**Hand-over after the visit to the conveyor builder**

They build short, level conveyors and feeders for packing halls and want a worm gear motor to drive them. It runs all day, in either direction. They expect 20,000 a year.

**Duty**
- At least 32 Nm continuously at 40 to 50 rpm.
- A chain may pull 1,800 N across the output, level with either end of the machine shaft's seat.
- Three-phase supply, 50 Hz: 230 V at some sites and 400 V at others, from the same stock item.
- Belts jam and fins clog. An outside relay must get a signal before the motor burns out.

**What it must fit**
- The machine shaft is 18 mm with a 6 mm key, and is held over a length of 78 mm.
- Frames are drilled for worm box size 040: shaft axis 50 mm above the base, M6 screws at 70 mm along the motor by 60 mm across.
- Guards and torque arms go on either side: faces 73 mm apart, 60 mm spigot, four M6 on a 75 mm circle.
- A fitter must be able to hang on any stock IEC 71 B14 motor (105 mm face, 70 mm spigot, four M6 on 85 mm, shaft 14 x 30 mm with 5 mm key) without losing oil.

**Limits**
- Room: 370 mm long, 170 mm wide, 220 mm high.
- One person lifts it into place: 10 kg at most.

**Surroundings**
- Dusty halls up to 40 °C, hosed down: IP55.
- No finger may reach a moving part of the motor.
- They don't want to change oil.

**Our side:** we are an ordinary drives maker with machining, presswork, winding and assembly. Foundries for iron, steel, bronze and light alloys, forges, moulders, sheet-metal, sintering and rubber firms and the usual bearing stockists are all within reach.

**Design reasoning**

**Speed, ratio and what the worm wastes**

32 Nm at about 47 rpm is 157 W at the shaft. A small single-start worm wastes perhaps 30%, so a 0.25 kW motor looks right. A four-pole motor runs at about 1,400 rpm under load and gives 250 / 146.6 = 1.7 Nm. Through 30 : 1 at 70% that makes 36 Nm at 47 rpm.

I weigh two other pole counts. A two-pole motor needs 60 : 1. With the same 20 mm worm the lead angle halves to 2.9 degrees, efficiency drops to about 54%, and 0.85 Nm x 60 x 0.54 gives only 28 Nm. That fails. A six-pole motor at 20 : 1 needs half as much torque again, so about 30 mm more core and some 2 kg, which uses up the mass allowance. Four poles and 30 : 1 it is.

At 40 mm centres a 20 mm worm leaves a 60 mm wheel: module 2, thirty teeth. The tooth force is 36 / 0.030 = 1,200 N, which is also the worm's thrust, and about 440 N pushes the two apart. At 30 mm centres the wheel would shrink to 40 mm and the force would rise to 1,800 N on teeth a third smaller.

**A motor that comes off without the oil**

Cutting the worm on the motor shaft would save two bearings, but every motor change would open the oil. So the worm has its own bearings, a 6203 at the front and a 6005 at the motor end, and a keyed 14 mm socket. An input flange closes the box and carries the seal. Its four M6 motor bolts stay captive behind the motor face. Pockets 2.3 mm deep in the housing let them draw back, because head and protruding thread need 12 mm and the neck alone gives 10.

Worm thrust goes through the front bearing to a circlip one way, and through the rear bearing and a shim to the flange the other way. At 1,400 rpm its 1,200 N leave the 6203 only about 2,600 hours, under four months round the clock. That is too short: the worm needs taper roller bearings and seats to suit.

**Getting a wrapped wheel and its worm into one box**

A housing split through the worm axis would be easy to fill, but its joint would cross two bearing seats and the oil. I keep the housing in one piece with a 68 mm side opening, closed by a cover on an O-ring. The 65 mm wheel goes in through it.

The wheel's teeth wrap the worm, so they touch along lines instead of near a point. The worm cannot slide in on its axis, because the 22 mm shoulder in front of its thread would hit the wheel. It passes 4.3 mm high, its 24 mm thread just clearing the wheel, and drops into mesh. Its bearings follow from each end.

The wheel is a CuSn12 rim poured round a cast iron hub. A solid bronze wheel would put costly metal where only a shaft seat is needed. Six lugs lock the two together. The hub is bored 18 mm, 78 mm long, and runs in two 6006 bearings. I size for 2,000 N across its end: that alone loads the nearer bearing with 2,000 x 60.5 / 43 = 2,800 N.

The worm is 31CrMoV9, turned and threaded, then nitrided to about 60 HRC. Nitriding needs no quench, so the thread keeps its form and only needs polishing. Journals and socket are ground.

**A closed motor that cools itself either way round**

An open motor would cool better but cannot be hosed. I close it and blow air along fins. The fan has straight radial blades, because the drive reverses. Its 0.8 mm drawn steel cowl has 7 mm square openings, too small for a finger.

The stator core is 110 mm outside and 60 mm long, with a 0.3 mm air gap. It is shrunk 0.16 mm tight into the finned frame. An aluminium frame at 110 °C outgrows the steel by about 0.10 mm, but H7/u6 may give only 0.11 mm cold. The grip at that limit has to be worked out.

The cage is die-cast in A380, the alloy of the housings. It conducts worse than pure aluminium, so the bars are large. They leave rotor teeth 4.8 mm wide, which work at about 1.9 T.

Two sealed 6202 bearings carry the rotor. The front one is pressed into its shield. The rear one slides, pushed by a wave washer with about 100 N, which takes up heat growth and outweighs the 17 N rotor in any position.

Six studs and three links give the choice of supply: delta for 230 V, as delivered, or star for 400 V. A breaker alone cannot sense clogged fins, so three 150 °C thermistors in series sit in the winding head and lead to their own terminals.

**Castings, and what 20,000 a year asks of them**

Housing, cover, flange, frame, shields, terminal box and lid are pressure die-cast in A380. Iron would weigh over two and a half times as much. The volume carries the dies, and the process asks for draft, even walls and about 0.5 mm of stock on machined seats. In the cover and both shields, spigot and bearing seat are cut in one chucking.

Core sheets are stamped and interlocked. Fan and terminal board are moulded, and gaskets and slot insulation are die-cut. Bearings, seals, O-rings, circlips, shims, screws, gland and thermistors are bought.

**Order of assembly**

1. Press the bearings on the wheel, put it in from the side, and fit cover and output seals.
2. Lower the worm into mesh, press on its bearings, and fit circlip and cap.
3. Fit shim and input flange with its captive bolts, then fill and plug.
4. Heat the frame to 180 °C and drop in the wound stator.
5. Fit rotor, drive shield, wave washer, rear shield, fan and cowl.
6. Fit terminal box and board, connect the leads, and close the lid.
7. Slide the motor shaft into the worm and tighten four bolts.

**Check against the brief**

- **Torque, 32 Nm:** 36 Nm at an estimated 70% efficiency. The gears may fall to 63% before it is missed. To run continuously, the worm needs its taper roller bearings. To be tested.
- **Speed, 40 to 50 rpm:** about 47 rpm by estimate. It cannot exceed 50, the synchronous limit. To be tested under load.
- **Side pull, 1,800 N:** the hub sees about 17 MPa in bending at 2,000 N; its iron bears about 140 MPa in fatigue. With tooth forces the nearer bearing carries 3.5 kN, for some 19,000 hours. The buyer must say how many he needs. Bearing life is to be tested.
- **Supply:** met, by moving the links.
- **Jam signal:** thermistors provided. Their response with a locked rotor is to be tested.
- **Machine shaft, frame and side faces:** met: 18 mm bore 78 mm long with 6 mm keyway, axis at 50 mm, 6.5 mm slots, open to the sides, at 70 x 60 mm, faces 73 mm apart with 60 mm spigots and four M6 on 75 mm.
- **Motor change:** met. Flange and seal stay on the box, with a 70 mm recess, bolts on 85 mm and the keyed 14 mm socket.
- **Room:** met, at 330 mm long, under 150 mm wide and 197 mm high.
- **Mass, 10 kg:** 8 to 9 kg by estimate, to be weighed.
- **IP55 and 40 °C:** to be tested. The shields close on spigots with 0.02 mm play and no ring, so the hose test matters. If they leak, they need O-rings.
- **Fingers:** met for a 12 mm test finger, with 7 mm openings in the grille and a 10 mm gap where the air leaves the cowl.
- **No oil changes:** 0.08 litre of synthetic oil without a vent. Warm pressure of perhaps 0.3 bar must be proved against the seals. The gears lose 75 W as heat; the oil's life at that isn't shown and must be calculated.

Some weak spots stay open:

- Milling the wrapped teeth on five axes takes an estimated 74 minutes a rim, nearly 25,000 machine hours a year. A radially fed hob would be far quicker and must replace the milling before release.
- The worm's nitrided skin is only 0.3 mm deep. Tooth pressure and wear need a calculation.
- The hard-worked rotor teeth will raise the no-load current, which must be measured.
- Housing bores are cut in several clampings, so their alignment depends on locating each on a finished bore.
- Nothing brakes the drive. Friction must not be trusted to hold a load.
- To take out the wheel, the worm must come out first, after its bearings are pulled.

design.py (build123d, millimetres) builds the pieces and their assembly, and ends with product, the parts list, where each made piece names the folder of its shop programs. Its other words: bodies: what moves as one, the first standing still; joins: how the copies of a body hold; joints: a tree, each at 0 in the pose drawn; couples: gears, screws, belts and cables; order: each copy with the way it comes from, and how far; show: about six seconds of the product at work; stands: false if it is held, hung or bolted down; mounted: what a wall, door or bench holds; part_of: the larger machine; in_place: wound, tied or threaded where it sits; yearly: how many are made in a year; spec: the ratings, loads, sizes and flows of such a product; harnesses: wires and cables with their ends, holds and runs, cut to length; fills: oil, gas, sand, potting or vacuum in a vessel, not drawn. Part 1 of 2:

FILE: design.py
"""Worm gear motor: size 040 worm box, 30 : 1, on a four-pole 0.25 kW frame 71 motor."""
from functools import cache
from math import asin, atan, cos, degrees, hypot, pi, radians, sin, tan

from build123d import *


STOCK, DRAFT, PLAY, LOOSE = 0.5, 1.5, 0.02, 0.2  # machining stock, casting draft, play a side on spigots and on drawn or moulded pieces
LEAD_IN, LEAD_IN_ANGLE, BORE_CHAMFER = 0.6, 30, 0.8  # for seals, O-rings and pressed rings, and for shafts
CORNERS = [(-1, -1), (1, -1), (1, 1), (-1, 1)]
QUARTERS = (0, 90, 180, 270)


def polar(r, angle):
    return r * cos(radians(angle)), r * sin(radians(angle))


def lead_in(r, mouth, way=1):
    """The cone that leads into a bore, as radius and length from its mouth inward; the bore opens toward way."""
    return [(r + LEAD_IN, mouth), (r, mouth - way * LEAD_IN / tan(radians(LEAD_IN_ANGLE)))]


# Gear set: single start, right hand
CENTRES, MODULE, TEETH, FLANK, BACKLASH, RIM_W = 40, 2, 30, 20, 0.16, 16
WHEEL_R = MODULE * TEETH / 2
WORM_R, LEAD = CENTRES - WHEEL_R, pi * MODULE
WORM_TIP, WORM_ROOT, THREAD_END = WORM_R + MODULE, WORM_R - 1.25 * MODULE, 15
ROOT_GAP = LEAD / 2 - 2.5 * MODULE * tan(radians(FLANK))
RIM_R, TIP_THROAT, ROOT_THROAT = 32.5, WORM_R - MODULE, WORM_R + 1.25 * MODULE  # the throats lie about the worm's axis

# Bearings and seals: bore, outside, width
B6203, B6005, B6006, B6202 = (17, 40, 12), (25, 47, 12), (30, 55, 13), (15, 35, 11)
OUTPUT_SEAT_R, MOTOR_SEAT_R = B6006[1] / 2, (B6202[1] - 0.02) / 2  # H7, M7
OUTPUT_SEAL, INPUT_SEAL, MOTOR_SEAL = (30, 40, 7), (25, 35, 7), (15, 25, 5)

# Housing, about the output axis: worm box 040
HALF, TOP, SIDE = 50, 71.5, 35.5  # axis to base and ends, axis to top, half width
WEB_X, POCKET_X, RAIL_X, RAIL_T, PAD_RISE = 15.5, 19, 21.5, 5, 1.5
SEAT_X, FACE_X, HUB_X, SPIGOT_R, OPENING_R = 28, 36.5, 39, 30, 34
HOLE_D, HOLE_X, HOLE_Y, FRONT_HOLE_Z = 6.5, 30, 35, 55
RAIL_Y, RAIL_TOP = HALF - PAD_RISE, TOP - PAD_RISE
WEB_Y, MIDDLE = RAIL_Y - RAIL_X + WEB_X, (TOP - HALF) / 2
FIN_PITCH, FIN_TOP, PLUG_Y, PLUG_Z, PLUG_SEAT_D = 8, 68, 15.5, 67, 16
SIDE_TAPS = [polar(37.5, a + 45) for a in QUARTERS]
COVER_SCREWS = [polar(38.5, a) for a in QUARTERS]
NECK_SCREWS = [polar(29, a) for a in range(0, 360, 60)]
CAP_LUGS, LUG_HOLE_D, LUG_HOLE_L = [polar(26, a) for a in (90, 210, 330)], 5.5, 6.5
M4_CLEAR, M4_DEPTH, M5_DEPTH, M6_DEPTH = 4.5, 11, 11.5, 13
CLIP_Y, CLIP_GROOVE_R, CLIP_GROOVE_W = -40, 21.25, 1.85  # DIN 472 for a bore of 40
SHIM_Y, SHIM_T, END_PLAY, RELIEF_R = 43, 0.5, 0.05, 24
SEAT_R, OPENING_L = 44.8, 9
BOLT_ROOM_D, BOLT_ROOM = 13, 2.3  # lets the flange bolts draw back behind the motor face
FRONT_BORE_END, REAR_BORE_END = CLIP_Y + B6203[2] + STOCK, SHIM_Y - B6005[2] - STOCK
WHEEL_ROOM = [(33.7, 29), (33.1, -14), (31.6, -15.5), (27.1, -15.5), (26.9, -27.5), (RELIEF_R, -27.5), (RELIEF_R - 0.5, -29.5), (19.6, -29.5), (19.3, -HUB_X - STOCK)]
WORM_ROOM = [(19.6, -51), (19.2, -28), (17, -28), (14, 0), (17, 31), (22.7, 31), (23.1, 51)]
WORM_LIFT, WORM_WAY = 4.3, [(13, -29), (12.5, 0), (13, 25.5), (15.6, 28.5), (15.7, 32)]  # where the worm passes over the wheel on its way in

# Output cover, from its seat outward
COVER_FACE, COVER_END, COVER_HEAD, COUNTERBORE = FACE_X - SEAT_X, HUB_X - SEAT_X, 3.3, 9
COVER_FLOOR = SHIM_T + END_PLAY
COVER_SPIGOT = [(OPENING_R - 1, -7.5), (OPENING_R - PLAY, -6), (OPENING_R - PLAY, 0)]
COVER_BORE = [*lead_in(OUTPUT_SEAT_R, -B6006[2], -1), (OUTPUT_SEAT_R, COVER_FLOOR), (OUTPUT_SEAL[1] / 2, COVER_FLOOR), *lead_in(OUTPUT_SEAL[1] / 2, COVER_END)[::-1]]
GROOVE_Z, GROOVE_W, GROOVE_DEPTH = -4.3, 2.8, 1.5  # for O-rings of 2 cord

# Input flange and drive shield: IEC 71 B14
MOTOR_Y, MOTOR_Z, FLANGE_R, REGISTER_R, REGISTER_H = 70, HALF + CENTRES, 52.5, 35, 2.5
FLANGE_BOLTS = [polar(42.5, a + 45) for a in QUARTERS]
FLANGE_L, NECK_L, NECK_FLOOR, DISC_T = MOTOR_Y - HALF, 10, 4.5, 3.5
NOSE_Z, NOSE_R = SHIM_Y + SHIM_T - HALF, B6005[1] / 2
FLANGE_SPIGOT = [(NOSE_R - 0.5, NOSE_Z), (NOSE_R - PLAY, NOSE_Z + 1), (NOSE_R - PLAY, 0)]
FLANGE_BORE = [(INPUT_SEAL[1] / 2, NOSE_Z), *lead_in(INPUT_SEAL[1] / 2, NECK_FLOOR)[::-1]]
RECESS_R = REGISTER_R + PLAY  # 70 F7 for the motor's 70 j6
B14_FACE = [(REGISTER_R - 0.4, -REGISTER_H), (REGISTER_R, 0.4 - REGISTER_H), (REGISTER_R, 0), (FLANGE_R - 0.3, 0), (FLANGE_R + 1.7, 2)]

# Shafts, as radius and length
R15, R17, R25, R30 = ((b[0] + 0.012) / 2 for b in (B6202, B6203, B6005, B6006))  # bearing seats, k6
ROTOR_BORE_R, ROTOR_FIT = 10, 0.03
ROTOR_SEAT_R = ROTOR_BORE_R + ROTOR_FIT / 2
WORM_SHAFT = [(8, -40), (R17, -39), (R17, -28), (11, -28), (11, -25.5), (7.4, -21), (7.4, -THREAD_END - 2), (WORM_TIP, -THREAD_END + 3), (WORM_TIP, THREAD_END - 3),
              (7.4, THREAD_END + 2), (7.4, 21), (15, 29), (15, 31), (R25, 31), (R25, 65), (11.8, 67)]
SHAFT_END_R, KEY_W, KEY_L, KEY_Z = 7, 5, 22, -15  # IEC 60072: 14 j6
SOCKET_R, KEYWAY_W, KEYWAY_TO = (2 * SHAFT_END_R + 0.03) / 2, KEY_W + 0.04, 9.3  # keyed hub 14 that slides on: F7, keyway D10
SOCKET_DRILL, SOCKET_END, SOCKET_RELIEF, KEY_SEAT_W = 13.8, 35, (9.5, 39), KEY_W - 0.03
HUB = [(14.3, HUB_X), (R30, HUB_X - 1.5), (R30, SEAT_X - B6006[2]), (18, SEAT_X - B6006[2]), (18, RIM_W / 2)]
BORE_R, HUB_KEY_W, HUB_KEY_TO, KEYWAY_ANGLE = 9, 6.05, 11.8, 234  # keyed hub 18: H7, keyway D10
COLLAR_R, HUB_LUGS = 20, [polar(18.7, a + 30) for a in range(0, 360, 60)]
FAN_Z, FAN_HUB_L, FAN_FLAT, FAN_FIT, FAN_LAND = 162, 19, 6, 0.1, 6
FAN_WAIST = (FAN_HUB_L - LOOSE) / 2
MOTOR_SHAFT = [(6.5, -30), (SHAFT_END_R, -29), (SHAFT_END_R, 0), (R15, 1), (R15, 20), (9.5, 20), (9.5, 52), (ROTOR_SEAT_R, 54), (ROTOR_SEAT_R, 114),
               (11.5, 114), (11.5, 118), (9.5, 118), (9.5, 138), (R15, 138), (R15, FAN_Z), (SHAFT_END_R, FAN_Z), (SHAFT_END_R, 184.5), (6.5, 185)]
FAN_GROOVE_R, FAN_GROOVE_W = 6.7, 1.1  # DIN 471 for a shaft of 14

# Motor frame, about its middle
FRAME_Y, FRAME_HALF, FRAME_R, STATOR_R = 155, 56, 57.5, 55
LUG_R, LUG_TIP, LUG_W, LUG_L, M5_WASHER, M4_WASHER = 62, 67, 13.5, 8, 1.6, 1.2
SHIELD_SCREWS = [polar(LUG_R, a) for a in QUARTERS]
FIN_L = 106
SIDE_FINS = [(0, 66, 72), (8.5, 66, 90), (17, 63.5, FIN_L), (25.5, 62, FIN_L), (34, 59, FIN_L)]  # offset, tip, length
UPRIGHT_FINS = [(0, 64, 72), (10, 64, 90), (19.5, 62.5, FIN_L), (29, 59, FIN_L)]
FOOT_YS, FOOT_X, FOOT_Z, FOOT_L, FOOT_H = (-22, 26), 52, 41, 18, 14
PEDESTAL_Y, PEDESTAL_Z, PEDESTAL_W, WINDOW_Y, WINDOW = -15, 67, 65, -22, (30, 11)
PEDESTAL_WALL, PEDESTAL_CROSS = 4, 42
PEDESTAL = Plane((0, PEDESTAL_Y, PEDESTAL_Z))
BOX_SCREWS = [(26 * i, 26 * j) for i, j in CORNERS]
SHIELD_L, REAR_Y = FRAME_Y - FRAME_HALF - MOTOR_Y, FRAME_Y + FRAME_HALF
SHIELD_SPIGOT, FRONT_SEAT, REAR_SEAT, REAR_END, WAVE_H = 3, 9, 10, 17, 2
WAVE_WASHER, WAVES, WAVE_FREE = (28, 34.6, 0.5), 3, 3  # bore, outside and strip; waves; free height
DRIVE_BORE = [*lead_in(MOTOR_SEAT_R, FRONT_SEAT + B6202[2]), (MOTOR_SEAT_R, FRONT_SEAT), (MOTOR_SEAL[1] / 2, FRONT_SEAT), *lead_in(MOTOR_SEAL[1] / 2, 0, -1)[::-1]]
REAR_BORE = [*lead_in(B6202[1] / 2, -SHIELD_SPIGOT, -1), (B6202[1] / 2, REAR_SEAT), (MOTOR_SEAL[1] / 2, REAR_SEAT), *lead_in(MOTOR_SEAL[1] / 2, REAR_END)[::-1]]

# Cores and winding
CORE_Y, CORE_L, STATOR_BORE_R, AIR_GAP, SLOTS, BARS, SKEW = 124, 60, 33.5, 0.3, 24, 18, 15
SLOT_R, SLOT_W, SLOT_SIDE, SLOT_FLARE = 34.6, 4.6, 8.3, 180 / SLOTS
FILM, CUFF, WEDGE_LEG, HEAD_L, HEAD_R = 0.25, 2, 3, 19, 48
WEDGE_W = SLOT_W - 2 * FILM / cos(radians(SLOT_FLARE))
THERMISTOR, THERMISTOR_TURNS, THERMISTOR_Y = (4, 8, 2.5), (60, 180, 300), CORE_Y - 10
THERMISTOR_BEDS = [Plane((*polar(HEAD_R - THERMISTOR[2], a - 90), THERMISTOR_Y - CORE_Y), polar(1, a), polar(1, a - 90)) for a in THERMISTOR_TURNS]
BAR_R, BAR_W, BAR_SIDE, END_RING, PIP_CIRCLE_R, PIP_H = 21.3, 2.6, 8.2, 8, 26, 4

# Seat of the stator, with a shoulder: H7/u6, which stays tight in a frame at 110 C
SHRINK_FIT, SHOULDER_Y, SPIGOT_SEAT = 0.16, CORE_Y - FRAME_Y, (-FRAME_HALF - LOOSE, SHIELD_SPIGOT + 0.8 - FRAME_HALF)
FRAME_BORE = [*lead_in(STATOR_R, FRAME_HALF), (STATOR_R, SHOULDER_Y), (STATOR_R - 2, SHOULDER_Y)]
FRAME_ROOM = [(STATOR_R - STOCK, -FRAME_HALF - 1), (STATOR_R - 1.1, SHOULDER_Y - 1), (STATOR_R - 0.25, FRAME_HALF + 1)]

# Cowl
COWL_Y, COWL_R, COWL_T, COWL_SCREW_Z, COWL_SCREW_TURN = 209, 67.5, 0.8, 7, 8.5
COWL = [(COWL_R + COWL_T, 0), (COWL_R + COWL_T, 30), (66.3, 34), (65.5, 59), (53, 71)]
GRILLE_W = 7
GRILLE = [(9.5 * i, 9.5 * j) for i in range(-4, 5) for j in range(-4, 5) if i * i + j * j <= 20]

# Terminal box, from its underside
GASKET_T, GASKET_GAP, BOX_GASKET_W, STOP_R = 1.5, 1.2, 3, 3.4
BOX_Y, BOX_Z = FRAME_Y + PEDESTAL_Y, MOTOR_Z + PEDESTAL_Z + GASKET_GAP
BOX_W, BOX_H, BOX_WALL, BOX_FLOOR, BRIM_T, EAR_T, LID_W, LID_T = 85, 29.5, 2.5, 3, 3, 7, 94, 4.5
LID_SCREWS = [(41.5 * i, 41.5 * j) for i, j in CORNERS]
LID_GASKET = (LID_W - 4, 13), (BOX_W - 3, 11.5)  # width and corner, outside and inside
ENTRY_X, ENTRY_Z, ENTRY_YS = 48, 14, (-17.5, 17.5)  # M20 x 1.5
BOARD_Y, BOARD_Z, BOARD_T, BOARD_EAR_X, STUD_PITCH, STUD_SEAT, LINK_T, LINK_W = 10, 7, 8, 21, 16, 4, 0.8, 8
STUDS = [(i * STUD_PITCH / 2, j * STUD_PITCH) for i in (1, -1) for j in (-1, 0, 1)]
EARTH_X, EARTH_Z, SPOT_D, SPOT_Z = 32, 12, 10, BOX_FLOOR - STOCK

# Rating plates
GEAR_PLATE, MOTOR_PLATE, PLATE_T = (30, 28), (74, 40), 0.5
PLATE_SEAT = Plane((SIDE_FINS[0][1], 3, 0), (0, 1, 0), (1, 0, 0))
RIVETS, RIVET_D, RIVET_L = [(-32, 0), (32, 0)], 3, 6


def turned(profile, mode=Mode.ADD, plane=Plane.XZ, closed=False):
    """Revolves (radius, length) or (radius, length, blend) points about the plane's y; an open profile is closed along the axis."""
    with BuildSketch(plane) as section:
        Polygon(*[p[:2] for p in profile], *([] if closed else [(0, profile[-1][1]), (0, profile[0][1])]))
        for r, length, blend in (p for p in profile if len(p) == 3):
            fillet(section.vertices().sort_by_distance((r, length))[0], blend)
    return revolve(section.sketch, Axis(plane.origin, plane.y_dir), mode=mode)


def band(r0, r1, z0, z1, mode=Mode.ADD, plane=Plane.XZ):
    """A ring of square section: a collar, or, subtracted, a bore, face or groove."""
    return turned([(r0, z0), (r1, z0), (r1, z1), (r0, z1)], mode, plane, closed=True)


def drilled(plane, points, d, depth):
    """Holes that go into the plane."""
    with BuildSketch(plane) as mouths:
        with Locations(*points):
            Circle(d / 2)
    extrude(mouths.sketch, -depth, mode=Mode.SUBTRACT)


def lobed(plane, height, r, blend, *lobes, taper=DRAFT):
    """A drafted disc with blended bosses, whose small end lies in the plane; each set of bosses is (centres, radius)."""
    with BuildPart() as disc:
        with BuildSketch() as outline:
            Circle(r)
            for centres, radius in lobes:
                with Locations(*centres):
                    Circle(radius)
            fillet([v for v in outline.vertices() if abs(Vector(v).length - r) < 1e-4
                    and any(abs((Vector(v) - Vector(c)).length - radius) < 1e-4 for centres, radius in lobes for c in centres)], blend)
        extrude(amount=height, taper=taper)
    return plane.offset(-height) * disc.part


def octagon(width, corner, blend=2):
    with BuildSketch() as outline:
        Rectangle(width, width)
        chamfer(outline.vertices(), corner)
        fillet(outline.vertices(), blend)
    return outline.sketch


def fin(length, root, tip, corner=4, thickness=1.6):
    """A tapered cooling fin along y that stands from z = root to z = tip."""
    with BuildPart() as blade:
        with BuildSketch(Plane.XY.offset(tip)):
            Rectangle(thickness, length)
        extrude(amount=root - tip, taper=-DRAFT)
        fillet(blade.edges().filter_by(Axis.X).group_by(Axis.Z)[-1], corner)
    return blade.part


def spigot_groove(face):
    """The cored ring in the spigot of a side face."""
    turned([(24.8, 4), (28, 4), (27.6, -4, 0.8), (25.2, -4, 0.8)], Mode.SUBTRACT, Plane(face.origin, face.x_dir, -face.y_dir), closed=True)


ABOUT_X = Plane((0, 0, 0), (0, 0, -1), (0, -1, 0))
ABOUT_WORM, OVER_WORM = Plane.XY.offset(CENTRES), Plane.XY.offset(CENTRES + WORM_LIFT)
FRONT, REAR = Plane((0, -HALF, CENTRES), (1, 0, 0), (0, -1, 0)), Plane((0, HALF, CENTRES), (-1, 0, 0), (0, 1, 0))
LEFT = Plane((-FACE_X, 0, 0), (0, -1, 0), (-1, 0, 0))


def rail_plane(origin, normal, along):
    """A plane on the outside of the right rail frame, from (y, z) pairs."""
    return Plane(((RAIL_X + SIDE) / 2, *origin), (0, *along), (0, *normal))


def housing_side():
    """The right rail frame with its pads, web, pocket and ribs."""
    pads = [rail_plane(*p) for s in (-1, 1) for p in (((s * HOLE_Y, RAIL_TOP), (0, 1), (s, 0)), ((s * HOLE_Y, -RAIL_Y), (0, -1), (s, 0)),
                                                      ((s * RAIL_Y, FRONT_HOLE_Z), (s, 0), (0, 1)), ((s * RAIL_Y, -HOLE_Y), (s, 0), (0, -1)))]
    with BuildPart() as side:
        with BuildSketch(Plane.YZ.offset(RAIL_X)) as rails:
            with Locations((0, MIDDLE)):
                Rectangle(2 * RAIL_Y, RAIL_Y + RAIL_TOP)
        extrude(amount=SIDE - RAIL_X)
        extrude(rails.sketch, WEB_X - RAIL_X, taper=45)
        with BuildSketch(Plane.XY.offset(-WEB_Y)):
            Polygon((WEB_X, -WEB_Y), (WEB_X, WEB_Y), (WEB_X - 0.8, 0))
        extrude(amount=WEB_Y + CENTRES)
        # End walls and cross ribs over the worm, and the outer top fin with its gap
        with BuildSketch(Plane.XY.offset(RAIL_TOP - 1)):
            with Locations(*[(RAIL_X / 2, y) for y in (-46.3, -38.7, 38.7, 46.3)]):
                Rectangle(RAIL_X + 2, 2)
        extrude(amount=-21, taper=-DRAFT)
        with BuildSketch(Plane.XY.offset(FIN_TOP)):
            with Locations((WEB_X + 0.9, 0)):
                Rectangle(2, 78)
        extrude(amount=-22, taper=-DRAFT)
        with BuildSketch(Plane.XY.offset(FIN_TOP)):
            with Locations((WEB_X, -2)):
                Rectangle(5, 9)
        extrude(amount=-2.5, taper=10, mode=Mode.SUBTRACT)
        with BuildPart(mode=Mode.SUBTRACT) as recess:
            with BuildSketch(Plane.YZ.offset(POCKET_X)):
                with Locations((0, MIDDLE)):
                    RectangleRounded(2 * (RAIL_Y - RAIL_T), RAIL_Y + RAIL_TOP - 2 * RAIL_T, 2.5)
            extrude(amount=SIDE, taper=-DRAFT)
            fillet(recess.edges().group_by(Axis.X)[0], 2)
        # Ribs and screw bosses beside the worm barrel
        add([Location((0, y, z), (0, 90, 0)) * fin(length, POCKET_X - STOCK, tip, 1, thick) for y, z, length, thick, tip in (
            (1, 51, 44, 2, 25), (-33, CENTRES, 24, 2, 28), (30, CENTRES, 16, 2, 30), (-42, 27, 6, 9, 27.5), (40.5, CENTRES, 9, 9.5, 34))])
        # Shallow channels between the pads
        for length, planes in ((45, [rail_plane((0, RAIL_TOP), (0, 1), (1, 0)), rail_plane((0, -RAIL_Y), (0, -1), (1, 0))]),
                               (66, [rail_plane((s * RAIL_Y, MIDDLE), (s, 0), (0, 1)) for s in (-1, 1)])):
            with BuildSketch(*planes):
                Rectangle(length, 9.5)
            extrude(amount=-1, taper=15, mode=Mode.SUBTRACT)
        # Corner pads, each with a cored pocket beside its hole
        with BuildSketch(*pads):
            with Locations((1.75, 0)):
                Rectangle(22.5, SIDE - RAIL_X)
        extrude(amount=PAD_RISE + STOCK, taper=5)
        for hand in (-1, 1):
            with BuildSketch(*[pad.offset(PAD_RISE + STOCK) for pad in pads if pad.y_dir.X * hand > 0]) as pocket:
                with Locations((7.5, 0)):
                    Rectangle(8, 8)
                with Locations((0, hand * (HOLE_X - (RAIL_X + SIDE) / 2))):
                    Circle(5.8, mode=Mode.SUBTRACT)
                fillet(pocket.vertices().group_by(Axis.X)[-1], 1)
            extrude(amount=-3, taper=3, mode=Mode.SUBTRACT)
    return side.part


def housing_middle():
    """The wheel drum and the worm barrel with their fins and bosses."""
    with BuildPart() as middle:
        band(0, 36.8, 1 - POCKET_X, POCKET_X - 1, plane=ABOUT_X)
        with Locations((0, 0, 28)):
            Box(2 * WEB_X + 2, 60, 22)
        turned([(24.05, -45), (24.4, -26), (20.3, -22), (19.8, 0), (20.3, 23), (27.5, 28)], plane=ABOUT_WORM)
        with BuildSketch(Plane.XY.offset(-WEB_Y)):
            with GridLocations(FIN_PITCH, 0, 3, 1):
                Polygon((1, -WEB_Y), (1.7, 0), (1, WEB_Y), (-1, WEB_Y), (-1.7, 0), (-1, -WEB_Y))
        extrude(amount=WEB_Y + 22)
        # Cap ring with three lugs; flange seat with six bosses
        add([lobed(FRONT.offset(STOCK), 6.5, 24, 1.5, (CAP_LUGS, 5.3)), lobed(REAR.offset(STOCK), 22.5, 28, 2, (NECK_SCREWS[4:], 5.4), taper=1)])
        with BuildSketch(FRONT.offset(-5)):  # the top lug runs back to the cross rib
            with Locations((0, 20)):
                Trapezoid(10, 19, 90 - DRAFT)
            fillet(vertices().group_by(Axis.Y)[-1], 4)
        extrude(amount=-7)
        for bosses, length in ((NECK_SCREWS[1:3], 12), (NECK_SCREWS[::3], 6.6)):
            with BuildSketch(REAR.offset(STOCK)):
                with Locations(*bosses):
                    Circle(5.5)
            extrude(amount=-length, taper=-1)
        with BuildSketch(Plane.XY.offset(PLUG_Z + STOCK)):
            with Locations((0, PLUG_Y)):
                Circle(7.8)
        extrude(amount=-12, taper=-DRAFT)
        with Locations((0, PLUG_Y, PLUG_Z)):
            Cone(3.7, 4.3, 17, mode=Mode.SUBTRACT)
        # Inner top fins, before and behind the plug
        add([Pos(k * FIN_PITCH, (y0 + y1) / 2) * fin(y1 - y0, 56, FIN_TOP, 1.5) for k in (-1, 0, 1) for y0, y1 in ((-39.5, 2 if k else 9), (22, 39.5))])
    return middle.part


def housing_left_face():
    with BuildPart() as boss:
        add(lobed(LEFT.offset(STOCK), FACE_X - POCKET_X + 2 * STOCK, 37.8, 5, (SIDE_TAPS, 5.8), taper=1))
        band(0, SPIGOT_R + STOCK, -HUB_X - STOCK, -FACE_X, plane=ABOUT_X)
        spigot_groove(LEFT)
        with BuildSketch(LEFT.offset(STOCK)):  # pockets and cored holes
            with PolarLocations(0, 4):
                for s in (-1, 1):
                    SlotArc(Edge.make_three_point_arc(*[(*polar(33.1, s * a), 0) for a in (6, 19, 32)]), 4.4)
        extrude(amount=-18, taper=2, mode=Mode.SUBTRACT)
        with BuildSketch(LEFT.offset(STOCK)):
            with Locations(*SIDE_TAPS):
                Circle(2.3)
        extrude(amount=-19, taper=2, mode=Mode.SUBTRACT)
    return boss.part


@cache
def housing_outside():
    side = housing_side()
    with BuildPart() as left:
        add(side.mirror(Plane.YZ))
        with BuildSketch(Plane.XZ.offset(RAIL_Y)):  # notch in the front rail
            with Locations((-27, 4)):
                Rectangle(4.5, 7)
        extrude(amount=-2.5, taper=5, mode=Mode.SUBTRACT)
    with BuildPart() as housing:
        add(side)
        turned([(45, SEAT_X - 1), (45.3, SIDE + 1)], Mode.SUBTRACT, ABOUT_X)
        add(lobed(Plane.YZ.offset(SEAT_X + STOCK), SEAT_X - POCKET_X + 2 * STOCK, 38.2, 3, (COVER_SCREWS, 5.9)))
        with BuildSketch(Plane.YZ.offset(SEAT_X + STOCK)):
            with Locations(*COVER_SCREWS):
                Circle(1.9)
        extrude(amount=-10, taper=2.5, mode=Mode.SUBTRACT)
        add([left.part, housing_middle(), housing_left_face()])
        for cored, depth in ((NECK_SCREWS[:4], 10), (NECK_SCREWS[4:], 17)):
            with BuildSketch(REAR.offset(STOCK)):
                with Locations(*cored):
                    Circle(1.9)
            extrude(amount=-depth, taper=2, mode=Mode.SUBTRACT)
    return housing.part


def make_housing():
    with BuildPart() as housing:
        add(housing_outside())
        with BuildPart(mode=Mode.INTERSECT):
            with Locations((0, 0, MIDDLE)):
                Box(2 * HUB_X, 2 * HALF, HALF + TOP)
            turned(WHEEL_ROOM, Mode.SUBTRACT, ABOUT_X)
            turned(WORM_ROOM, Mode.SUBTRACT, ABOUT_WORM)
            turned(WORM_WAY, Mode.SUBTRACT, OVER_WORM)
            # Output axis: side face, cover seat, and the bores for cover, bearing and seal
            band(SPIGOT_R - PLAY, RAIL_Y, -HUB_X, -FACE_X, Mode.SUBTRACT, ABOUT_X)
            for r, x in ((SEAT_R, SEAT_X), (OPENING_R, SEAT_X - OPENING_L), (OUTPUT_SEAT_R, -SEAT_X), (OUTPUT_SEAL[1] / 2, -HUB_X)):
                band(0, r, x, HUB_X, Mode.SUBTRACT, ABOUT_X)
            for mouth in ((OPENING_R, SEAT_X), (OUTPUT_SEAL[1] / 2, -HUB_X, -1)):
                turned(lead_in(*mouth), Mode.SUBTRACT, ABOUT_X)
            # Worm axis: bearing seats and circlip groove
            turned([*lead_in(B6203[1] / 2, -HALF, -1), (B6203[1] / 2, FRONT_BORE_END)], Mode.SUBTRACT, ABOUT_WORM)
            band(0, CLIP_GROOVE_R, CLIP_Y - CLIP_GROOVE_W, CLIP_Y, Mode.SUBTRACT, ABOUT_WORM)
            turned([*lead_in(NOSE_R, HALF), (NOSE_R, REAR_BORE_END)], Mode.SUBTRACT, ABOUT_WORM)
            drilled(Plane.YZ.offset(SEAT_X), COVER_SCREWS, 5, M5_DEPTH)
            drilled(LEFT, SIDE_TAPS, 6, M6_DEPTH)
            drilled(REAR, NECK_SCREWS, 5, M5_DEPTH)
            drilled(REAR, FLANGE_BOLTS, BOLT_ROOM_D, BOLT_ROOM)
            drilled(FRONT, CAP_LUGS, LUG_HOLE_D, LUG_HOLE_L)
            drilled(Plane.XY.offset(TOP), [(0, PLUG_Y)], PLUG_SEAT_D, TOP - PLUG_Z)
            drilled(Plane.XY.offset(PLUG_Z), [(0, PLUG_Y)], 10, 15)
            # Mounting holes: closed above, open slots below
            drilled(Plane.XY.offset(TOP), [(i * HOLE_X, j * HOLE_Y) for i, j in CORNERS], HOLE_D, 8)
            drilled(Plane.XZ.offset(HALF), [(s * HOLE_X, FRONT_HOLE_Z) for s in (-1, 1)], HOLE_D, 8)
            for plane, rows in ((Plane.XZ.offset(HALF - 8), [-HOLE_Y]), (Plane.XY.offset(-HALF), [-HOLE_Y, HOLE_Y])):
                with BuildSketch(plane):
                    with Locations(*[(s * SIDE, row) for s in (-1, 1) for row in rows]):
                        SlotCenterToCenter(2 * (SIDE - HOLE_X), HOLE_D)
                extrude(amount=8, mode=Mode.SUBTRACT)
    return housing.part


@cache
def cast_output_cover():
    with BuildPart() as cover:
        add(lobed(Plane.XY.offset(COVER_FACE + STOCK), COVER_FACE + 2 * STOCK, 36.7, 6, (COVER_SCREWS, 6), (SIDE_TAPS, 5.7)))
        turned([(30.3, -B6006[2]), (30.5, -7.5, 1), (OPENING_R + 0.3, -7.5), (OPENING_R + STOCK, -STOCK), (41, -STOCK), (40.9, 2.5),
                (SPIGOT_R + STOCK, 2.5), (SPIGOT_R + STOCK, COVER_END + STOCK)])
        turned([(27.1, -14), (26.8, COVER_FLOOR - STOCK), (RELIEF_R, COVER_FLOOR - STOCK), (RELIEF_R - 0.5, 1.5, 1), (19.6, 1.5), (19.3, 12)], Mode.SUBTRACT)
        spigot_groove(Plane.XY.offset(COVER_FACE))
        with BuildSketch(Plane.XY.offset(COVER_FACE + STOCK)):  # pockets between the lobes, and cored holes
            with PolarLocations(32.8, 8, 22.5):
                SlotOverall(13, 3, rotation=90)
            with Locations(*SIDE_TAPS):
                Circle(2.3)
        extrude(amount=-7, taper=2.5, mode=Mode.SUBTRACT)
        with BuildSketch(Plane.XY.offset(COVER_FACE + STOCK)):
            with Locations(*COVER_SCREWS):
                Circle(COUNTERBORE / 2 - STOCK)
        extrude(amount=COVER_HEAD - COVER_FACE, taper=4, mode=Mode.SUBTRACT)
    return cover.part


def make_output_cover():
    with BuildPart() as cover:
        add(cast_output_cover())
        turned([*COVER_SPIGOT, (HALF, 0), (HALF, COVER_SPIGOT[0][1])], Mode.SUBTRACT, closed=True)
        band(OPENING_R - GROOVE_DEPTH, HALF, GROOVE_Z, GROOVE_Z + GROOVE_W, Mode.SUBTRACT)
        band(SPIGOT_R - PLAY, HALF, COVER_FACE, HALF, Mode.SUBTRACT)
        band(0, HALF, COVER_END, HALF, Mode.SUBTRACT)
        turned(COVER_BORE, Mode.SUBTRACT)
        with Locations(Plane.XY.offset(COVER_FACE)):
            with Locations(*COVER_SCREWS):
                CounterBoreHole(2.75, COUNTERBORE / 2, COVER_FACE - COVER_HEAD, COVER_FACE)
        drilled(Plane.XY.offset(COVER_FACE), SIDE_TAPS, 6, COVER_FACE)
    return cover.part


@cache
def cast_input_flange():
    back, floor = FLANGE_L + STOCK, NECK_L + DISC_T
    with BuildPart() as flange:
        turned([(FLANGE_R - 0.3, NECK_L), (FLANGE_R, back)])
        fillet(flange.edges().sort_by(Axis.Z)[0], 1.5)
        add(lobed(Plane((0, 0, -STOCK), (1, 0, 0), (0, 0, -1)), NECK_L + STOCK, 31.3, 4, (NECK_SCREWS, 8)))
        turned([(NOSE_R + 0.3, NOSE_Z - STOCK), (NOSE_R + STOCK, 0)])
        with BuildPart(mode=Mode.PRIVATE) as gusset:
            with BuildSketch(Plane.XY.offset(NECK_L)):
                with Locations((39, 0)):
                    Rectangle(20, 2.8)
            with BuildSketch(Plane.XY.offset(1)):
                with Locations((30, 0)):
                    Rectangle(2, 1.8)
            loft()
        with PolarLocations(0, 4):
            add(gusset.part)
        # Cored from the motor side, leaving the register ring, four bolt bosses and the rim
        turned([(REGISTER_R - 0.7, floor), (REGISTER_R - 0.4, back)], Mode.SUBTRACT)
        turned([(38.5, floor, 1), (49, floor, 1), (49.4, back), (38.1, back)], Mode.SUBTRACT, closed=True)
        with BuildSketch(Plane.XY.offset(back)):
            with PolarLocations(43.5, 4, 45):
                Rectangle(14, 11)
            with PolarLocations(43.5, 4):
                Rectangle(14, 2.5)
        extrude(amount=floor - back, taper=-3)
        add(lobed(Plane((0, 0, NECK_FLOOR), (1, 0, 0), (0, 0, -1)), floor - NECK_FLOOR, 28.3, 3, (NECK_SCREWS, 5), taper=2), mode=Mode.SUBTRACT)
        with Locations(*[(*p, (NECK_L + back) / 2) for p in FLANGE_BOLTS]):
            Cone(2.5, 3, back - NECK_L, mode=Mode.SUBTRACT)
        turned([(20.5, NOSE_Z - STOCK), (20, NOSE_Z + 1.5), (16.8, NOSE_Z + 1.5), (17.1, NECK_FLOOR)], Mode.SUBTRACT)
    return flange.part


def make_input_flange():
    with BuildPart() as flange:
        add(cast_input_flange())
        turned([(0, NOSE_Z), *FLANGE_SPIGOT, (HALF, 0), (HALF, -HALF), (0, -HALF)], Mode.SUBTRACT, closed=True)
        band(NOSE_R - GROOVE_DEPTH, HALF, GROOVE_Z, GROOVE_Z + GROOVE_W, Mode.SUBTRACT)
        band(0, STATOR_R, FLANGE_L, HALF, Mode.SUBTRACT)
        drilled(Plane.XY.offset(FLANGE_L), [(0, 0)], 2 * RECESS_R, REGISTER_H + STOCK)
        turned(FLANGE_BORE, Mode.SUBTRACT)
        drilled(Plane.XY.offset(NECK_FLOOR), NECK_SCREWS, 5.5, NECK_FLOOR)
        drilled(Plane.XY.offset(FLANGE_L), FLANGE_BOLTS, 6.6, FLANGE_L - NECK_L)
    return flange.part


def make_worm_shaft():
    with BuildPart() as groove:
        with BuildLine() as turn:
            Helix(LEAD, LEAD, WORM_R)
        wide = ROOT_GAP / 2 + (WORM_TIP + 0.3 - WORM_ROOT) * tan(radians(FLANK))
        with BuildSketch(Plane.XZ):
            Polygon((WORM_ROOT, -ROOT_GAP / 2), (WORM_TIP + 0.3, -wide), (WORM_TIP + 0.3, wide), (WORM_ROOT, ROOT_GAP / 2))
        sweep(path=turn.line, is_frenet=True)
    with BuildPart() as worm:
        turned(WORM_SHAFT)
        for k in range(-3, 3):
            add(Pos(0, 0, k * LEAD) * groove.part, mode=Mode.SUBTRACT)
        end = WORM_SHAFT[-1][1]
        turned([(0, SOCKET_END - 2.5), (SOCKET_DRILL / 2, SOCKET_END), (SOCKET_DRILL / 2, end), (0, end)], Mode.SUBTRACT, closed=True)
        turned([(SOCKET_R, SOCKET_RELIEF[1]), (SOCKET_R, end - BORE_CHAMFER), (SOCKET_R + BORE_CHAMFER, end)], Mode.SUBTRACT)
        band(0, SOCKET_RELIEF[0], SOCKET_RELIEF[1] - 2, SOCKET_RELIEF[1], Mode.SUBTRACT)
        with BuildSketch(Plane.XY.offset(end)):
            Rectangle(KEYWAY_TO, KEYWAY_W, align=(Align.MIN, Align.CENTER))
        extrude(amount=SOCKET_RELIEF[1] - end, mode=Mode.SUBTRACT)
    return worm.part


def hub_collar():
    """The lugged collar of the hub, round which the bronze is poured."""
    with BuildPart() as collar:
        turned([(COLLAR_R - 0.3, -RIM_W / 2), (COLLAR_R, 0), (COLLAR_R - 0.3, RIM_W / 2)])
        with BuildSketch():
            with Locations(*HUB_LUGS):
                Circle(3.5)
        extrude(amount=RIM_W / 4, both=True, taper=3)
    return collar.part


def cast_wheel_hub():
    with BuildPart() as hub:
        turned([(COLLAR_R - 0.3, RIM_W / 2), (COLLAR_R - 0.5, 17), (17.2, 18.5), (16.5, HUB_X + 2)])
        mirror(about=Plane.XY)
        add(hub_collar())
    return hub.part


def make_wheel_hub():
    with BuildPart() as hub:
        turned(HUB + [(r, -z) for r, z in reversed(HUB)])
        add(hub_collar())
        Hole(BORE_R)
        chamfer(hub.edges(Select.LAST).filter_by(GeomType.CIRCLE), BORE_CHAMFER)
        Box(HUB_KEY_TO, HUB_KEY_W, 2 * HUB_X, align=(Align.MIN, Align.CENTER, Align.CENTER), mode=Mode.SUBTRACT)
    return hub.part


def flank_point(z, height, side):
    """Where the worm's flank, at this height over the wheel's axis and z from its middle, touches the wheel as the two roll."""
    depth, rise, lean = CENTRES - height, LEAD / (2 * pi), tan(radians(FLANK))
    r = hypot(depth, z)
    along = side * ((LEAD / 2 + BACKLASH) / 2 + (WORM_R - r) * lean) + rise * atan(z / depth)
    contact = (WHEEL_R - height) / (side * lean * depth / r + rise * z / r ** 2)
    return Vector(height, contact).rotate(Axis.Z, degrees((along - contact) / WHEEL_R))


def tooth_gap():
    """The room that the worm's thread sweeps between two teeth."""
    with BuildPart() as gap:
        for z in [(RIM_W + 1) * k / 8 for k in range(-4, 5)]:
            wrap = asin(z / ROOT_THROAT)
            root = CENTRES - ROOT_THROAT * cos(wrap)
            with BuildSketch(Plane.XY.offset(z)):
                with BuildLine():
                    flanks = [Spline([flank_point(z, root + (RIM_R - root) * k / 5, side) for k in range(6)]) for side in (-1, 1)]
                    ThreePointArc(flanks[0] @ 0, polar(root, degrees(wrap) / TEETH), flanks[1] @ 0)
                    Line(flanks[0] @ 1, flanks[1] @ 1)
                make_face()
        loft()
    return gap.part


def make_wheel_rim():
    # Throated teeth wrap the worm and bear along lines; milled to the form that a radial hob leaves
    with BuildPart() as rim:
        Cylinder(RIM_R, RIM_W)
        Torus(CENTRES, TIP_THROAT, mode=Mode.SUBTRACT)
        gap = tooth_gap()
        with PolarLocations(0, TEETH, 180 / TEETH):
            add(gap, mode=Mode.SUBTRACT)
        add(hub_collar(), mode=Mode.SUBTRACT)
    return rim.part


def pedestal_opening():
    with BuildSketch() as opening:
        for angle in (0, 90):
            Rectangle(PEDESTAL_W - 2 * PEDESTAL_WALL, PEDESTAL_CROSS, rotation=angle)
        fillet(opening.vertices(), 3)
    return opening.sketch


def frame_fin(offset_, tip, length):
    return fin(length, (STATOR_R ** 2 - offset_ ** 2) ** 0.5, tip, 3)


@cache
def cast_motor_frame():
    end, top = FRAME_HALF + STOCK, PEDESTAL.offset(STOCK)
    with BuildPart() as corner:  # bosses for bolt-on feet, between two fins
        add([Location((0, 0, 42.5), (0, 90, 0)) * frame_fin(42.5, 48.5, FIN_L), Pos(39, 0) * frame_fin(39, 49, FIN_L)])
        feet = [Plane((FOOT_X, y, FOOT_Z), (0, 1, 0), (1, 0, 0)) for y in FOOT_YS]
        with BuildSketch(*feet):
            Rectangle(FOOT_L, FOOT_H)
        extrude(amount=-13, taper=-DRAFT)
        with BuildSketch(*feet):
            Circle(2.6)
        extrude(amount=-9, taper=3, mode=Mode.SUBTRACT)
        with BuildSketch(Plane.XZ.offset(FOOT_L / 2 - FOOT_YS[0])) as gusset:
            Polygon((39, 42.5), (47.5, 42.5), (50, 47.6), (39, 48))
        loft([gusset.sketch.face(), Vertex(39, FOOT_YS[0] - 24, 42.5)])
        mirror(about=Plane.YZ)
    with BuildPart() as lug:
        with BuildSketch(Plane.XY.offset(LUG_TIP)):
            Rectangle(LUG_W - 0.5, LUG_L)
        extrude(amount=-12, taper=-1)
        fillet(lug.edges().filter_by(Axis.Y).group_by(Axis.Z)[-1], 3)
    with BuildPart() as frame:
        # Hollow pedestal of the terminal box, on the barrel
        with BuildSketch(top):
            RectangleRounded(PEDESTAL_W, PEDESTAL_W, 5)
        extrude(amount=-22, taper=-1)
        with BuildSketch(top):
            add(pedestal_opening())
        extrude(amount=-22, taper=2, mode=Mode.SUBTRACT)
        band(0, FRAME_R, -end, end, plane=Plane.XY)
        with BuildSketch(top):
            with Locations((0, WINDOW_Y)):
                RectangleRounded(*WINDOW, 4)
        extrude(amount=-17, taper=2, mode=Mode.SUBTRACT)
        with BuildSketch(top):
            with Locations(*BOX_SCREWS):
                Circle(1.6)
        extrude(amount=-13, taper=DRAFT, mode=Mode.SUBTRACT)
        with BuildSketch(PLATE_SEAT):
            with Locations(*RIVETS):
                Circle(3)
        extrude(amount=-10, taper=-2)
        rest = frame_fin(SIDE_FINS[2][0], PLATE_SEAT.origin.X, MOTOR_PLATE[0])  # two fins rise to carry the rating plate
        add([Location((0, PLATE_SEAT.origin.Y, s * SIDE_FINS[2][0]), (0, 90, 0)) * rest for s in (-1, 1)])
        # Fins: level at the sides, upright below and behind the pedestal; lugs for the shield screws
        add([*[Location((0, 0, z), (0, way, 0)) * frame_fin(z, tip, length) for at, tip, length in SIDE_FINS for z in {at, -at} for way in (90, -90)],
             *[Location((x, 0, 0), (0, 180, 0)) * frame_fin(x, tip, length) for at, tip, length in UPRIGHT_FINS for x in {at, -at}],
             *[Pos(x, length / 4 + 8) * frame_fin(x, tip, length / 2 - 16) for at, tip, length in UPRIGHT_FINS for x in {at, -at}],
             *[Location((0, s * (FRAME_HALF - LUG_L / 2 + 0.15), 0), (0, a, 0)) * lug.part for s in (-1, 1) for a in QUARTERS],
             Pos(0, LUG_L - FRAME_HALF - 2, -1.5) * lug.part, corner.part, Rot(0, 180, 0) * corner.part])
        with BuildPart(mode=Mode.SUBTRACT):
            turned(FRAME_ROOM, plane=Plane.XY)
            turned([(1.9, -end), (1.5, 9.5 - end)], plane=Plane.XY.offset(LUG_R))
    return frame.part


def make_motor_frame():
    with BuildPart() as frame:
        add(cast_motor_frame())
        with BuildPart(mode=Mode.INTERSECT):
            Box(3 * LUG_R, 2 * FRAME_HALF, 3 * LUG_R)
            turned(FRAME_BORE, Mode.SUBTRACT, Plane.XY)
            band(0, STATOR_R, *SPIGOT_SEAT, Mode.SUBTRACT, Plane.XY)
            drilled(Plane.ZX.offset(FRAME_HALF), SHIELD_SCREWS, 5.5, LUG_L + 1)
            drilled(Plane.XZ.offset(FRAME_HALF), [p for p in SHIELD_SCREWS if p[1] < 1], 5.5, LUG_L + 1)
            drilled(Plane.XZ.offset(FRAME_HALF), [(0, LUG_R)], 5, LUG_L + 1)  # tapped: the pedestal leaves no room for a nut
            with BuildSketch(PEDESTAL):
                Rectangle(PEDESTAL_W + 4, PEDESTAL_W + 0.2)
            extrude(amount=5, mode=Mode.SUBTRACT)
            drilled(PEDESTAL, BOX_SCREWS, 4, M4_DEPTH)
            drilled(PLATE_SEAT, RIVETS, RIVET_D, RIVET_L)
    return frame.part


def shield_ring():
    """The rim of an end shield with its four lugs."""
    with BuildSketch() as outline:
        Circle(FRAME_R)
        for angle in (0, 90):
            RectangleRounded(2 * LUG_TIP, LUG_W, 3, rotation=angle)
    return outline.sketch


@cache
def cast_drive_shield():
    seat, end, hub_end = SHIELD_L + STOCK, SHIELD_L + SHIELD_SPIGOT, FRONT_SEAT + B6202[2]
    with BuildPart() as shield:
        with BuildSketch(Plane.XY.offset(seat)):
            add(shield_ring())
        extrude(amount=-LUG_L - STOCK, taper=DRAFT)
        turned([(REGISTER_R + 0.4, -REGISTER_H), (REGISTER_R + STOCK, -STOCK), (FLANGE_R + 0.3, -STOCK), (55.6, seat - LUG_L), (STATOR_R + STOCK, seat), (STATOR_R + 0.4, end)])
        # Cored from inside round the bearing hub, with bolt bosses and ribs
        turned([(21.8, 3.2, 1.5), (49.7, 3.2, 1.5), (52.3, end), (21, end), (21, hub_end)], Mode.SUBTRACT, closed=True)
        turned([(31.5, -REGISTER_H), (31, 0, 1), (11.9, 0), (12.2, FRONT_SEAT - 1.5), (14.3, FRONT_SEAT - 1.5, 0.8), (14.5, FRONT_SEAT + STOCK),
                (16.7, FRONT_SEAT + STOCK, 0.8), (17.2, hub_end), (22, hub_end), (22, end)], Mode.SUBTRACT)
        with BuildSketch(Plane.XY.offset(15.5)):
            with PolarLocations(47.5, 4, 45):
                SlotCenterToCenter(10, 11)
            with PolarLocations(30, 4, 45):
                Rectangle(21, 2.5)
            Circle(51.8, mode=Mode.INTERSECT)
        extrude(amount=-13, taper=-2)
        with BuildSketch(Plane.XY.offset(-STOCK)):
            with Locations(*FLANGE_BOLTS):
                Circle(2.2)
        extrude(amount=M6_DEPTH, taper=2, mode=Mode.SUBTRACT)
    return shield.part


def make_drive_shield():
    with BuildPart() as shield:
        add(cast_drive_shield())
        turned([*B14_FACE, (LUG_R, -5)], Mode.SUBTRACT, closed=True)
        band(STATOR_R - PLAY, MOTOR_Y, SHIELD_L, HALF, Mode.SUBTRACT)
        turned(DRIVE_BORE, Mode.SUBTRACT)
        drilled(Plane.XY.offset(M6_DEPTH), FLANGE_BOLTS, 6, M6_DEPTH)
        drilled(Plane.XY.offset(SHIELD_L), SHIELD_SCREWS, 5.5, LUG_L)
    return shield.part


def cowl_screw_planes(z, r):
    """Where the four cowl screws stand, each plane looking outward."""
    return [Plane((*polar(r, a + COWL_SCREW_TURN), z), (0, 0, 1), (*polar(1, a + COWL_SCREW_TURN), 0)) for a in QUARTERS]


@cache
def cast_rear_shield():
    # The whole piece lies under the cowl
    with BuildPart() as shield:
        with BuildSketch(Plane.XY.offset(-STOCK)):
            add(shield_ring())
        extrude(amount=LUG_L + STOCK, taper=DRAFT)
        with BuildSketch(Plane.XY.offset(-STOCK)):
            with PolarLocations(COWL_R - 9.3, 4, COWL_SCREW_TURN):
                Rectangle(20, 8)
        extrude(amount=12, taper=DRAFT)
        turned([(STATOR_R + 0.4, -SHIELD_SPIGOT), (STATOR_R + STOCK, -STOCK), (55, LUG_L), (49, 14), (17, 14, 1), (16, REAR_END)])
        turned([(21, -SHIELD_SPIGOT), (52.5, -SHIELD_SPIGOT), (52, 6.5, 2), (47.5, 11, 2), (21.6, 11, 1.5)], Mode.SUBTRACT, closed=True)
        turned([(17.1, -SHIELD_SPIGOT), (16.7, REAR_SEAT - STOCK, 0.8), (12.1, REAR_SEAT - STOCK), (11.9, REAR_END)], Mode.SUBTRACT)
        with BuildSketch(Plane.XY.offset(4)):
            with PolarLocations(35, 4, 45):
                Rectangle(30, 2.5)
        extrude(amount=7.5, taper=-2)
    return shield.part


def make_rear_shield():
    with BuildPart() as shield:
        add(cast_rear_shield())
        band(STATOR_R - PLAY, MOTOR_Y, -HALF, 0, Mode.SUBTRACT)
        band(COWL_R - LOOSE, MOTOR_Y, 0, HALF, Mode.SUBTRACT)
        turned(REAR_BORE, Mode.SUBTRACT)
        drilled(Plane.XY.offset(LUG_L), SHIELD_SCREWS, 5.5, LUG_L)
        for plane in cowl_screw_planes(COWL_SCREW_Z, COWL_R):
            drilled(plane, [(0, 0)], 4, 11)
    return shield.part


def pear(r, width, side, flare):
    """A slot between parallel teeth, from radius r outward to a round end."""
    with BuildSketch() as slot:
        with BuildLine():
            sides = [PolarLine((r, s * width / 2), side, s * flare) for s in (-1, 1)]
            TangentArc(sides[0] @ 1, sides[1] @ 1, tangent=sides[0] % 1)
            Line(sides[1] @ 0, sides[0] @ 0)
        make_face()
    return slot.sketch


def slot_outline(inset=0.0):
    with BuildSketch() as slot:
        add(pear(SLOT_R, SLOT_W, SLOT_SIDE, SLOT_FLARE))
        if inset:
            offset(amount=-inset)
    return slot.sketch


def make_stator_core():
    with BuildPart() as core:
        with BuildSketch():
            Circle(STATOR_R + SHRINK_FIT / 2)
            Circle(STATOR_BORE_R, mode=Mode.SUBTRACT)
            with PolarLocations(0, SLOTS):
                add(slot_outline(), mode=Mode.SUBTRACT)
            with PolarLocations(STATOR_BORE_R, SLOTS):
                Rectangle(4, 2.2, mode=Mode.SUBTRACT)
        extrude(amount=CORE_L)
    return core.part


def make_slot_liner():
    with BuildPart() as liner:
        with BuildSketch():
            add(slot_outline())
            add(slot_outline(FILM), mode=Mode.SUBTRACT)
            with Locations((SLOT_R, 0)):
                Rectangle(4 * FILM, 10, mode=Mode.SUBTRACT)
        extrude(amount=CORE_L + 2 * CUFF)
    return liner.part


def make_slot_wedge():
    """A channel that shuts the slot; its legs lap inside those of the liner."""
    with BuildPart() as wedge:
        with BuildSketch() as outside:
            add(pear(SLOT_R, WEDGE_W, SLOT_SIDE, SLOT_FLARE))
            fillet(outside.vertices().group_by(Axis.X)[0], 2 * FILM)
            offset(amount=-FILM, mode=Mode.SUBTRACT)
            Rectangle(2 * (SLOT_R + WEDGE_LEG), 10, mode=Mode.INTERSECT)
        extrude(amount=CORE_L + 2 * CUFF)
    return wedge.part


def make_winding():
    # Three phases of four coils with their separators and lacing, drawn as the room that they fill
    with BuildPart() as winding:
        for z in (-CUFF - HEAD_L, CORE_L + CUFF):
            band(SLOT_R, HEAD_R, z, z + HEAD_L)
        ends = winding.edges().filter_by(GeomType.CIRCLE).group_by(Axis.Z)
        fillet(ends[0] + ends[-1], 5)
        with BuildSketch(mode=Mode.PRIVATE) as coil_side:
            add(slot_outline(FILM))
            with Locations((SLOT_R, 0)):
                Rectangle(2 * (WEDGE_LEG + LOOSE), 10, mode=Mode.SUBTRACT)
            add(slot_outline(2 * FILM))
        with BuildSketch(Plane.XY.offset(-CUFF)):
            with PolarLocations(0, SLOTS):
                add(coil_side.sketch)
        extrude(amount=CORE_L + 2 * CUFF)
        with Locations(*THERMISTOR_BEDS):
            add(make_thermistor(), mode=Mode.SUBTRACT)
    return winding.part


@cache
def rotor_bars():
    section = pear(BAR_R, BAR_W, BAR_SIDE, 180 / BARS)
    with BuildPart() as bars:
        with PolarLocations(0, BARS):
            add(Solid.extrude_linear_with_rotation(section.face(), (0, 0, 0), (0, 0, CORE_L), SKEW))
    return bars.part


def make_rotor_core():
    with BuildPart() as core:
        band(ROTOR_BORE_R, STATOR_BORE_R - AIR_GAP, 0, CORE_L)
        add(rotor_bars(), mode=Mode.SUBTRACT)
    return core.part


END_RINGS = [[(19, z), (32.7, z), (32.3, z + h), (20, z + h)] for z, h in ((0, -END_RING), (CORE_L, END_RING))]


def end_rings():
    """Both rings of the cage, with the pips that are clipped to balance the rotor."""
    with BuildPart() as rings:
        for ring, way in zip(END_RINGS, (-1, 1)):
            turned(ring, closed=True)
            with BuildSketch(Plane.XY.offset(ring[-1][1])):
                with PolarLocations(PIP_CIRCLE_R, 6):
                    Circle(3.6)
            extrude(amount=PIP_H * way, taper=5)
    return rings.part


def make_rotor_cage():
    with BuildPart() as cage:
        add(rotor_bars())
        add(end_rings())
    return cage.part

def make_motor_shaft():
    with BuildPart() as shaft:
        turned(MOTOR_SHAFT)
        band(FAN_GROOVE_R, 10, FAN_Z + FAN_HUB_L, FAN_Z + FAN_HUB_L + FAN_GROOVE_W, Mode.SUBTRACT)
        with Locations(KEY_SEAT):
            add(make_key(KEY_SEAT_W), mode=Mode.SUBTRACT)
        with Locations((FAN_FLAT, 0, FAN_Z)):
            Box(5, 20, HALF, align=(Align.MIN, Align.CENTER, Align.MIN), mode=Mode.SUBTRACT)
    return shaft.part


KEY_SEAT = Plane((SHAFT_END_R - 3, 0, KEY_Z), (0, 0, 1), (1, 0, 0))


def make_fan():
    # Radial blades, for either way of turning
    with BuildPart() as fan:
        turned([(50, 0), (49.9, 2), (10, 2), (9.6, FAN_HUB_L - LOOSE)])
        with BuildPart(mode=Mode.PRIVATE) as blade:
            with BuildSketch():
                with Locations((33, 0)):
                    Rectangle(50, 2)
            extrude(amount=28, taper=0.7)
        with PolarLocations(0, 7):
            add(blade.part)
        turned([(9.6, FAN_HUB_L - LOOSE), (10.5, 14), (18, 14), (40, 28.5)], Mode.SUBTRACT)
        with BuildSketch(Plane.XY.offset(FAN_WAIST)):  # tight on the shaft and its flat: a straight land, drafted to size at both mouths
            Circle(SHAFT_END_R - FAN_FIT / 2)
            with Locations((FAN_FLAT - FAN_FIT / 2, 0)):
                Rectangle(5, 20, align=(Align.MIN, Align.CENTER), mode=Mode.SUBTRACT)
        land = extrude(amount=FAN_LAND / 2, both=True, mode=Mode.SUBTRACT)
        ends = land.faces().sort_by(Axis.Z)
        extrude([ends[0], ends[-1]], FAN_WAIST, taper=-0.55, mode=Mode.SUBTRACT)
    return fan.part


def cowl_form(inset=0.0):
    """The solid that the cowl's outside encloses, or, inset by the sheet, its inside."""
    with BuildPart() as form:
        with BuildSketch(Plane.XZ) as section:
            half = [(COWL[0][0], -5), *COWL[1:]]
            Polygon(*half, *[(-r, z) for r, z in reversed(half)])
            fillet(section.vertices().filter_by_position(Axis.Y, 1, 100), 6)
            if inset:
                offset(amount=-inset)
            Rectangle(100, 100, align=Align.MIN, mode=Mode.INTERSECT)
        revolve()
    return form.part


def make_fan_cowl():
    with BuildPart() as cowl:
        add(cowl_form())
        add(cowl_form(COWL_T), mode=Mode.SUBTRACT)
        for plane in cowl_screw_planes(REAR_Y + COWL_SCREW_Z - COWL_Y, COWL_R + 2):
            drilled(plane, [(0, 0)], M4_CLEAR, 4)
        with BuildSketch(Plane.XY.offset(COWL[-1][1])):
            with Locations(*GRILLE):
                RectangleRounded(GRILLE_W, GRILLE_W, 1)
        extrude(amount=-2, mode=Mode.SUBTRACT)
    return cowl.part


def box_room():
    with BuildPart() as room:
        with BuildSketch(Plane.XY.offset(BOX_FLOOR)):
            add(octagon(BOX_W - 2 * BOX_WALL, 10.5))
        extrude(amount=BOX_H, taper=-1)
        fillet(room.edges().group_by(Axis.Z)[0], 1)
    return room.part


@cache
def cast_terminal_box():
    brim = BOX_H - BRIM_T
    with BuildPart() as box:
        with BuildSketch():
            add(octagon(BOX_W, 12))
        extrude(amount=brim, taper=-1)
        with BuildSketch(Plane.XY.offset(brim)):
            RectangleRounded(LID_W, LID_W, 5.5)
        extrude(amount=BRIM_T)
        with BuildSketch(Plane.XY.offset(brim)):
            RectangleRounded(LID_W, LID_W, 5.5)
            for angle in (0, 90):
                Rectangle(LID_W, 66, rotation=angle, mode=Mode.SUBTRACT)
        extrude(amount=BRIM_T - EAR_T, taper=3)
        with BuildSketch(Plane.YZ.offset(ENTRY_X)):
            with Locations((0, ENTRY_Z)):
                Trapezoid(62, 2 * (brim - ENTRY_Z), 92)
        extrude(amount=-8)
        add(box_room(), mode=Mode.SUBTRACT)
        # Bosses for the board, the earth screw and the thermistor terminals
        for x, y, top in ((BOARD_EAR_X, BOARD_Y, BOARD_Z), (EARTH_X, 0, EARTH_Z + STOCK)):
            with BuildSketch(Plane.XY.offset(top)):
                with Locations((x, y), (-x, y)):
                    Circle(4.5)
            extrude(amount=BOX_FLOOR - top, taper=-2)
        with BuildSketch():
            with Locations((0, WINDOW_Y)):
                RectangleRounded(*WINDOW, 4)
            with Locations(*BOX_SCREWS):
                Circle(M4_CLEAR / 2)
        extrude(amount=BOX_FLOOR, taper=-3, mode=Mode.SUBTRACT)
        with BuildSketch():  # stops that set the gasket's squeeze
            with Locations(*BOX_SCREWS):
                Circle(STOP_R)
                Circle(M4_CLEAR / 2, mode=Mode.SUBTRACT)
        extrude(amount=-GASKET_GAP - STOCK)
        with BuildSketch(Plane.YZ.offset(ENTRY_X)):
            with Locations(*[(y, ENTRY_Z) for y in ENTRY_YS]):
                Circle(8.9)
        extrude(amount=-9, taper=2, mode=Mode.SUBTRACT)
    return box.part


def make_terminal_box():
    with BuildPart() as box:
        add(cast_terminal_box())
        drilled(Plane.YZ.offset(ENTRY_X), [(y, ENTRY_Z) for y in ENTRY_YS], 20, 9)
        drilled(Plane.XY.offset(BOX_H), LID_SCREWS, 4, EAR_T)
        drilled(Plane.XY.offset(BOARD_Z), [(s * BOARD_EAR_X, BOARD_Y) for s in (-1, 1)], 4, BOARD_Z)
        drilled(Plane.XY.offset(EARTH_Z), [(EARTH_X, 0)], 4, 9.5)
        drilled(Plane.XY.offset(EARTH_Z), [(-EARTH_X, 0)], 3, 9.5)
        # Unpainted faces carry the earth from its screw to the frame: the boss, the seats of the box screws and the stops
        drilled(Plane.XY.offset(EARTH_Z + STOCK), [(s * EARTH_X, 0) for s in (-1, 1)], SPOT_D, STOCK)
        drilled(Plane.XY.offset(BOX_FLOOR), BOX_SCREWS, SPOT_D, STOCK)
        split(bisect_by=Plane.XY.offset(-GASKET_GAP))
    return box.part
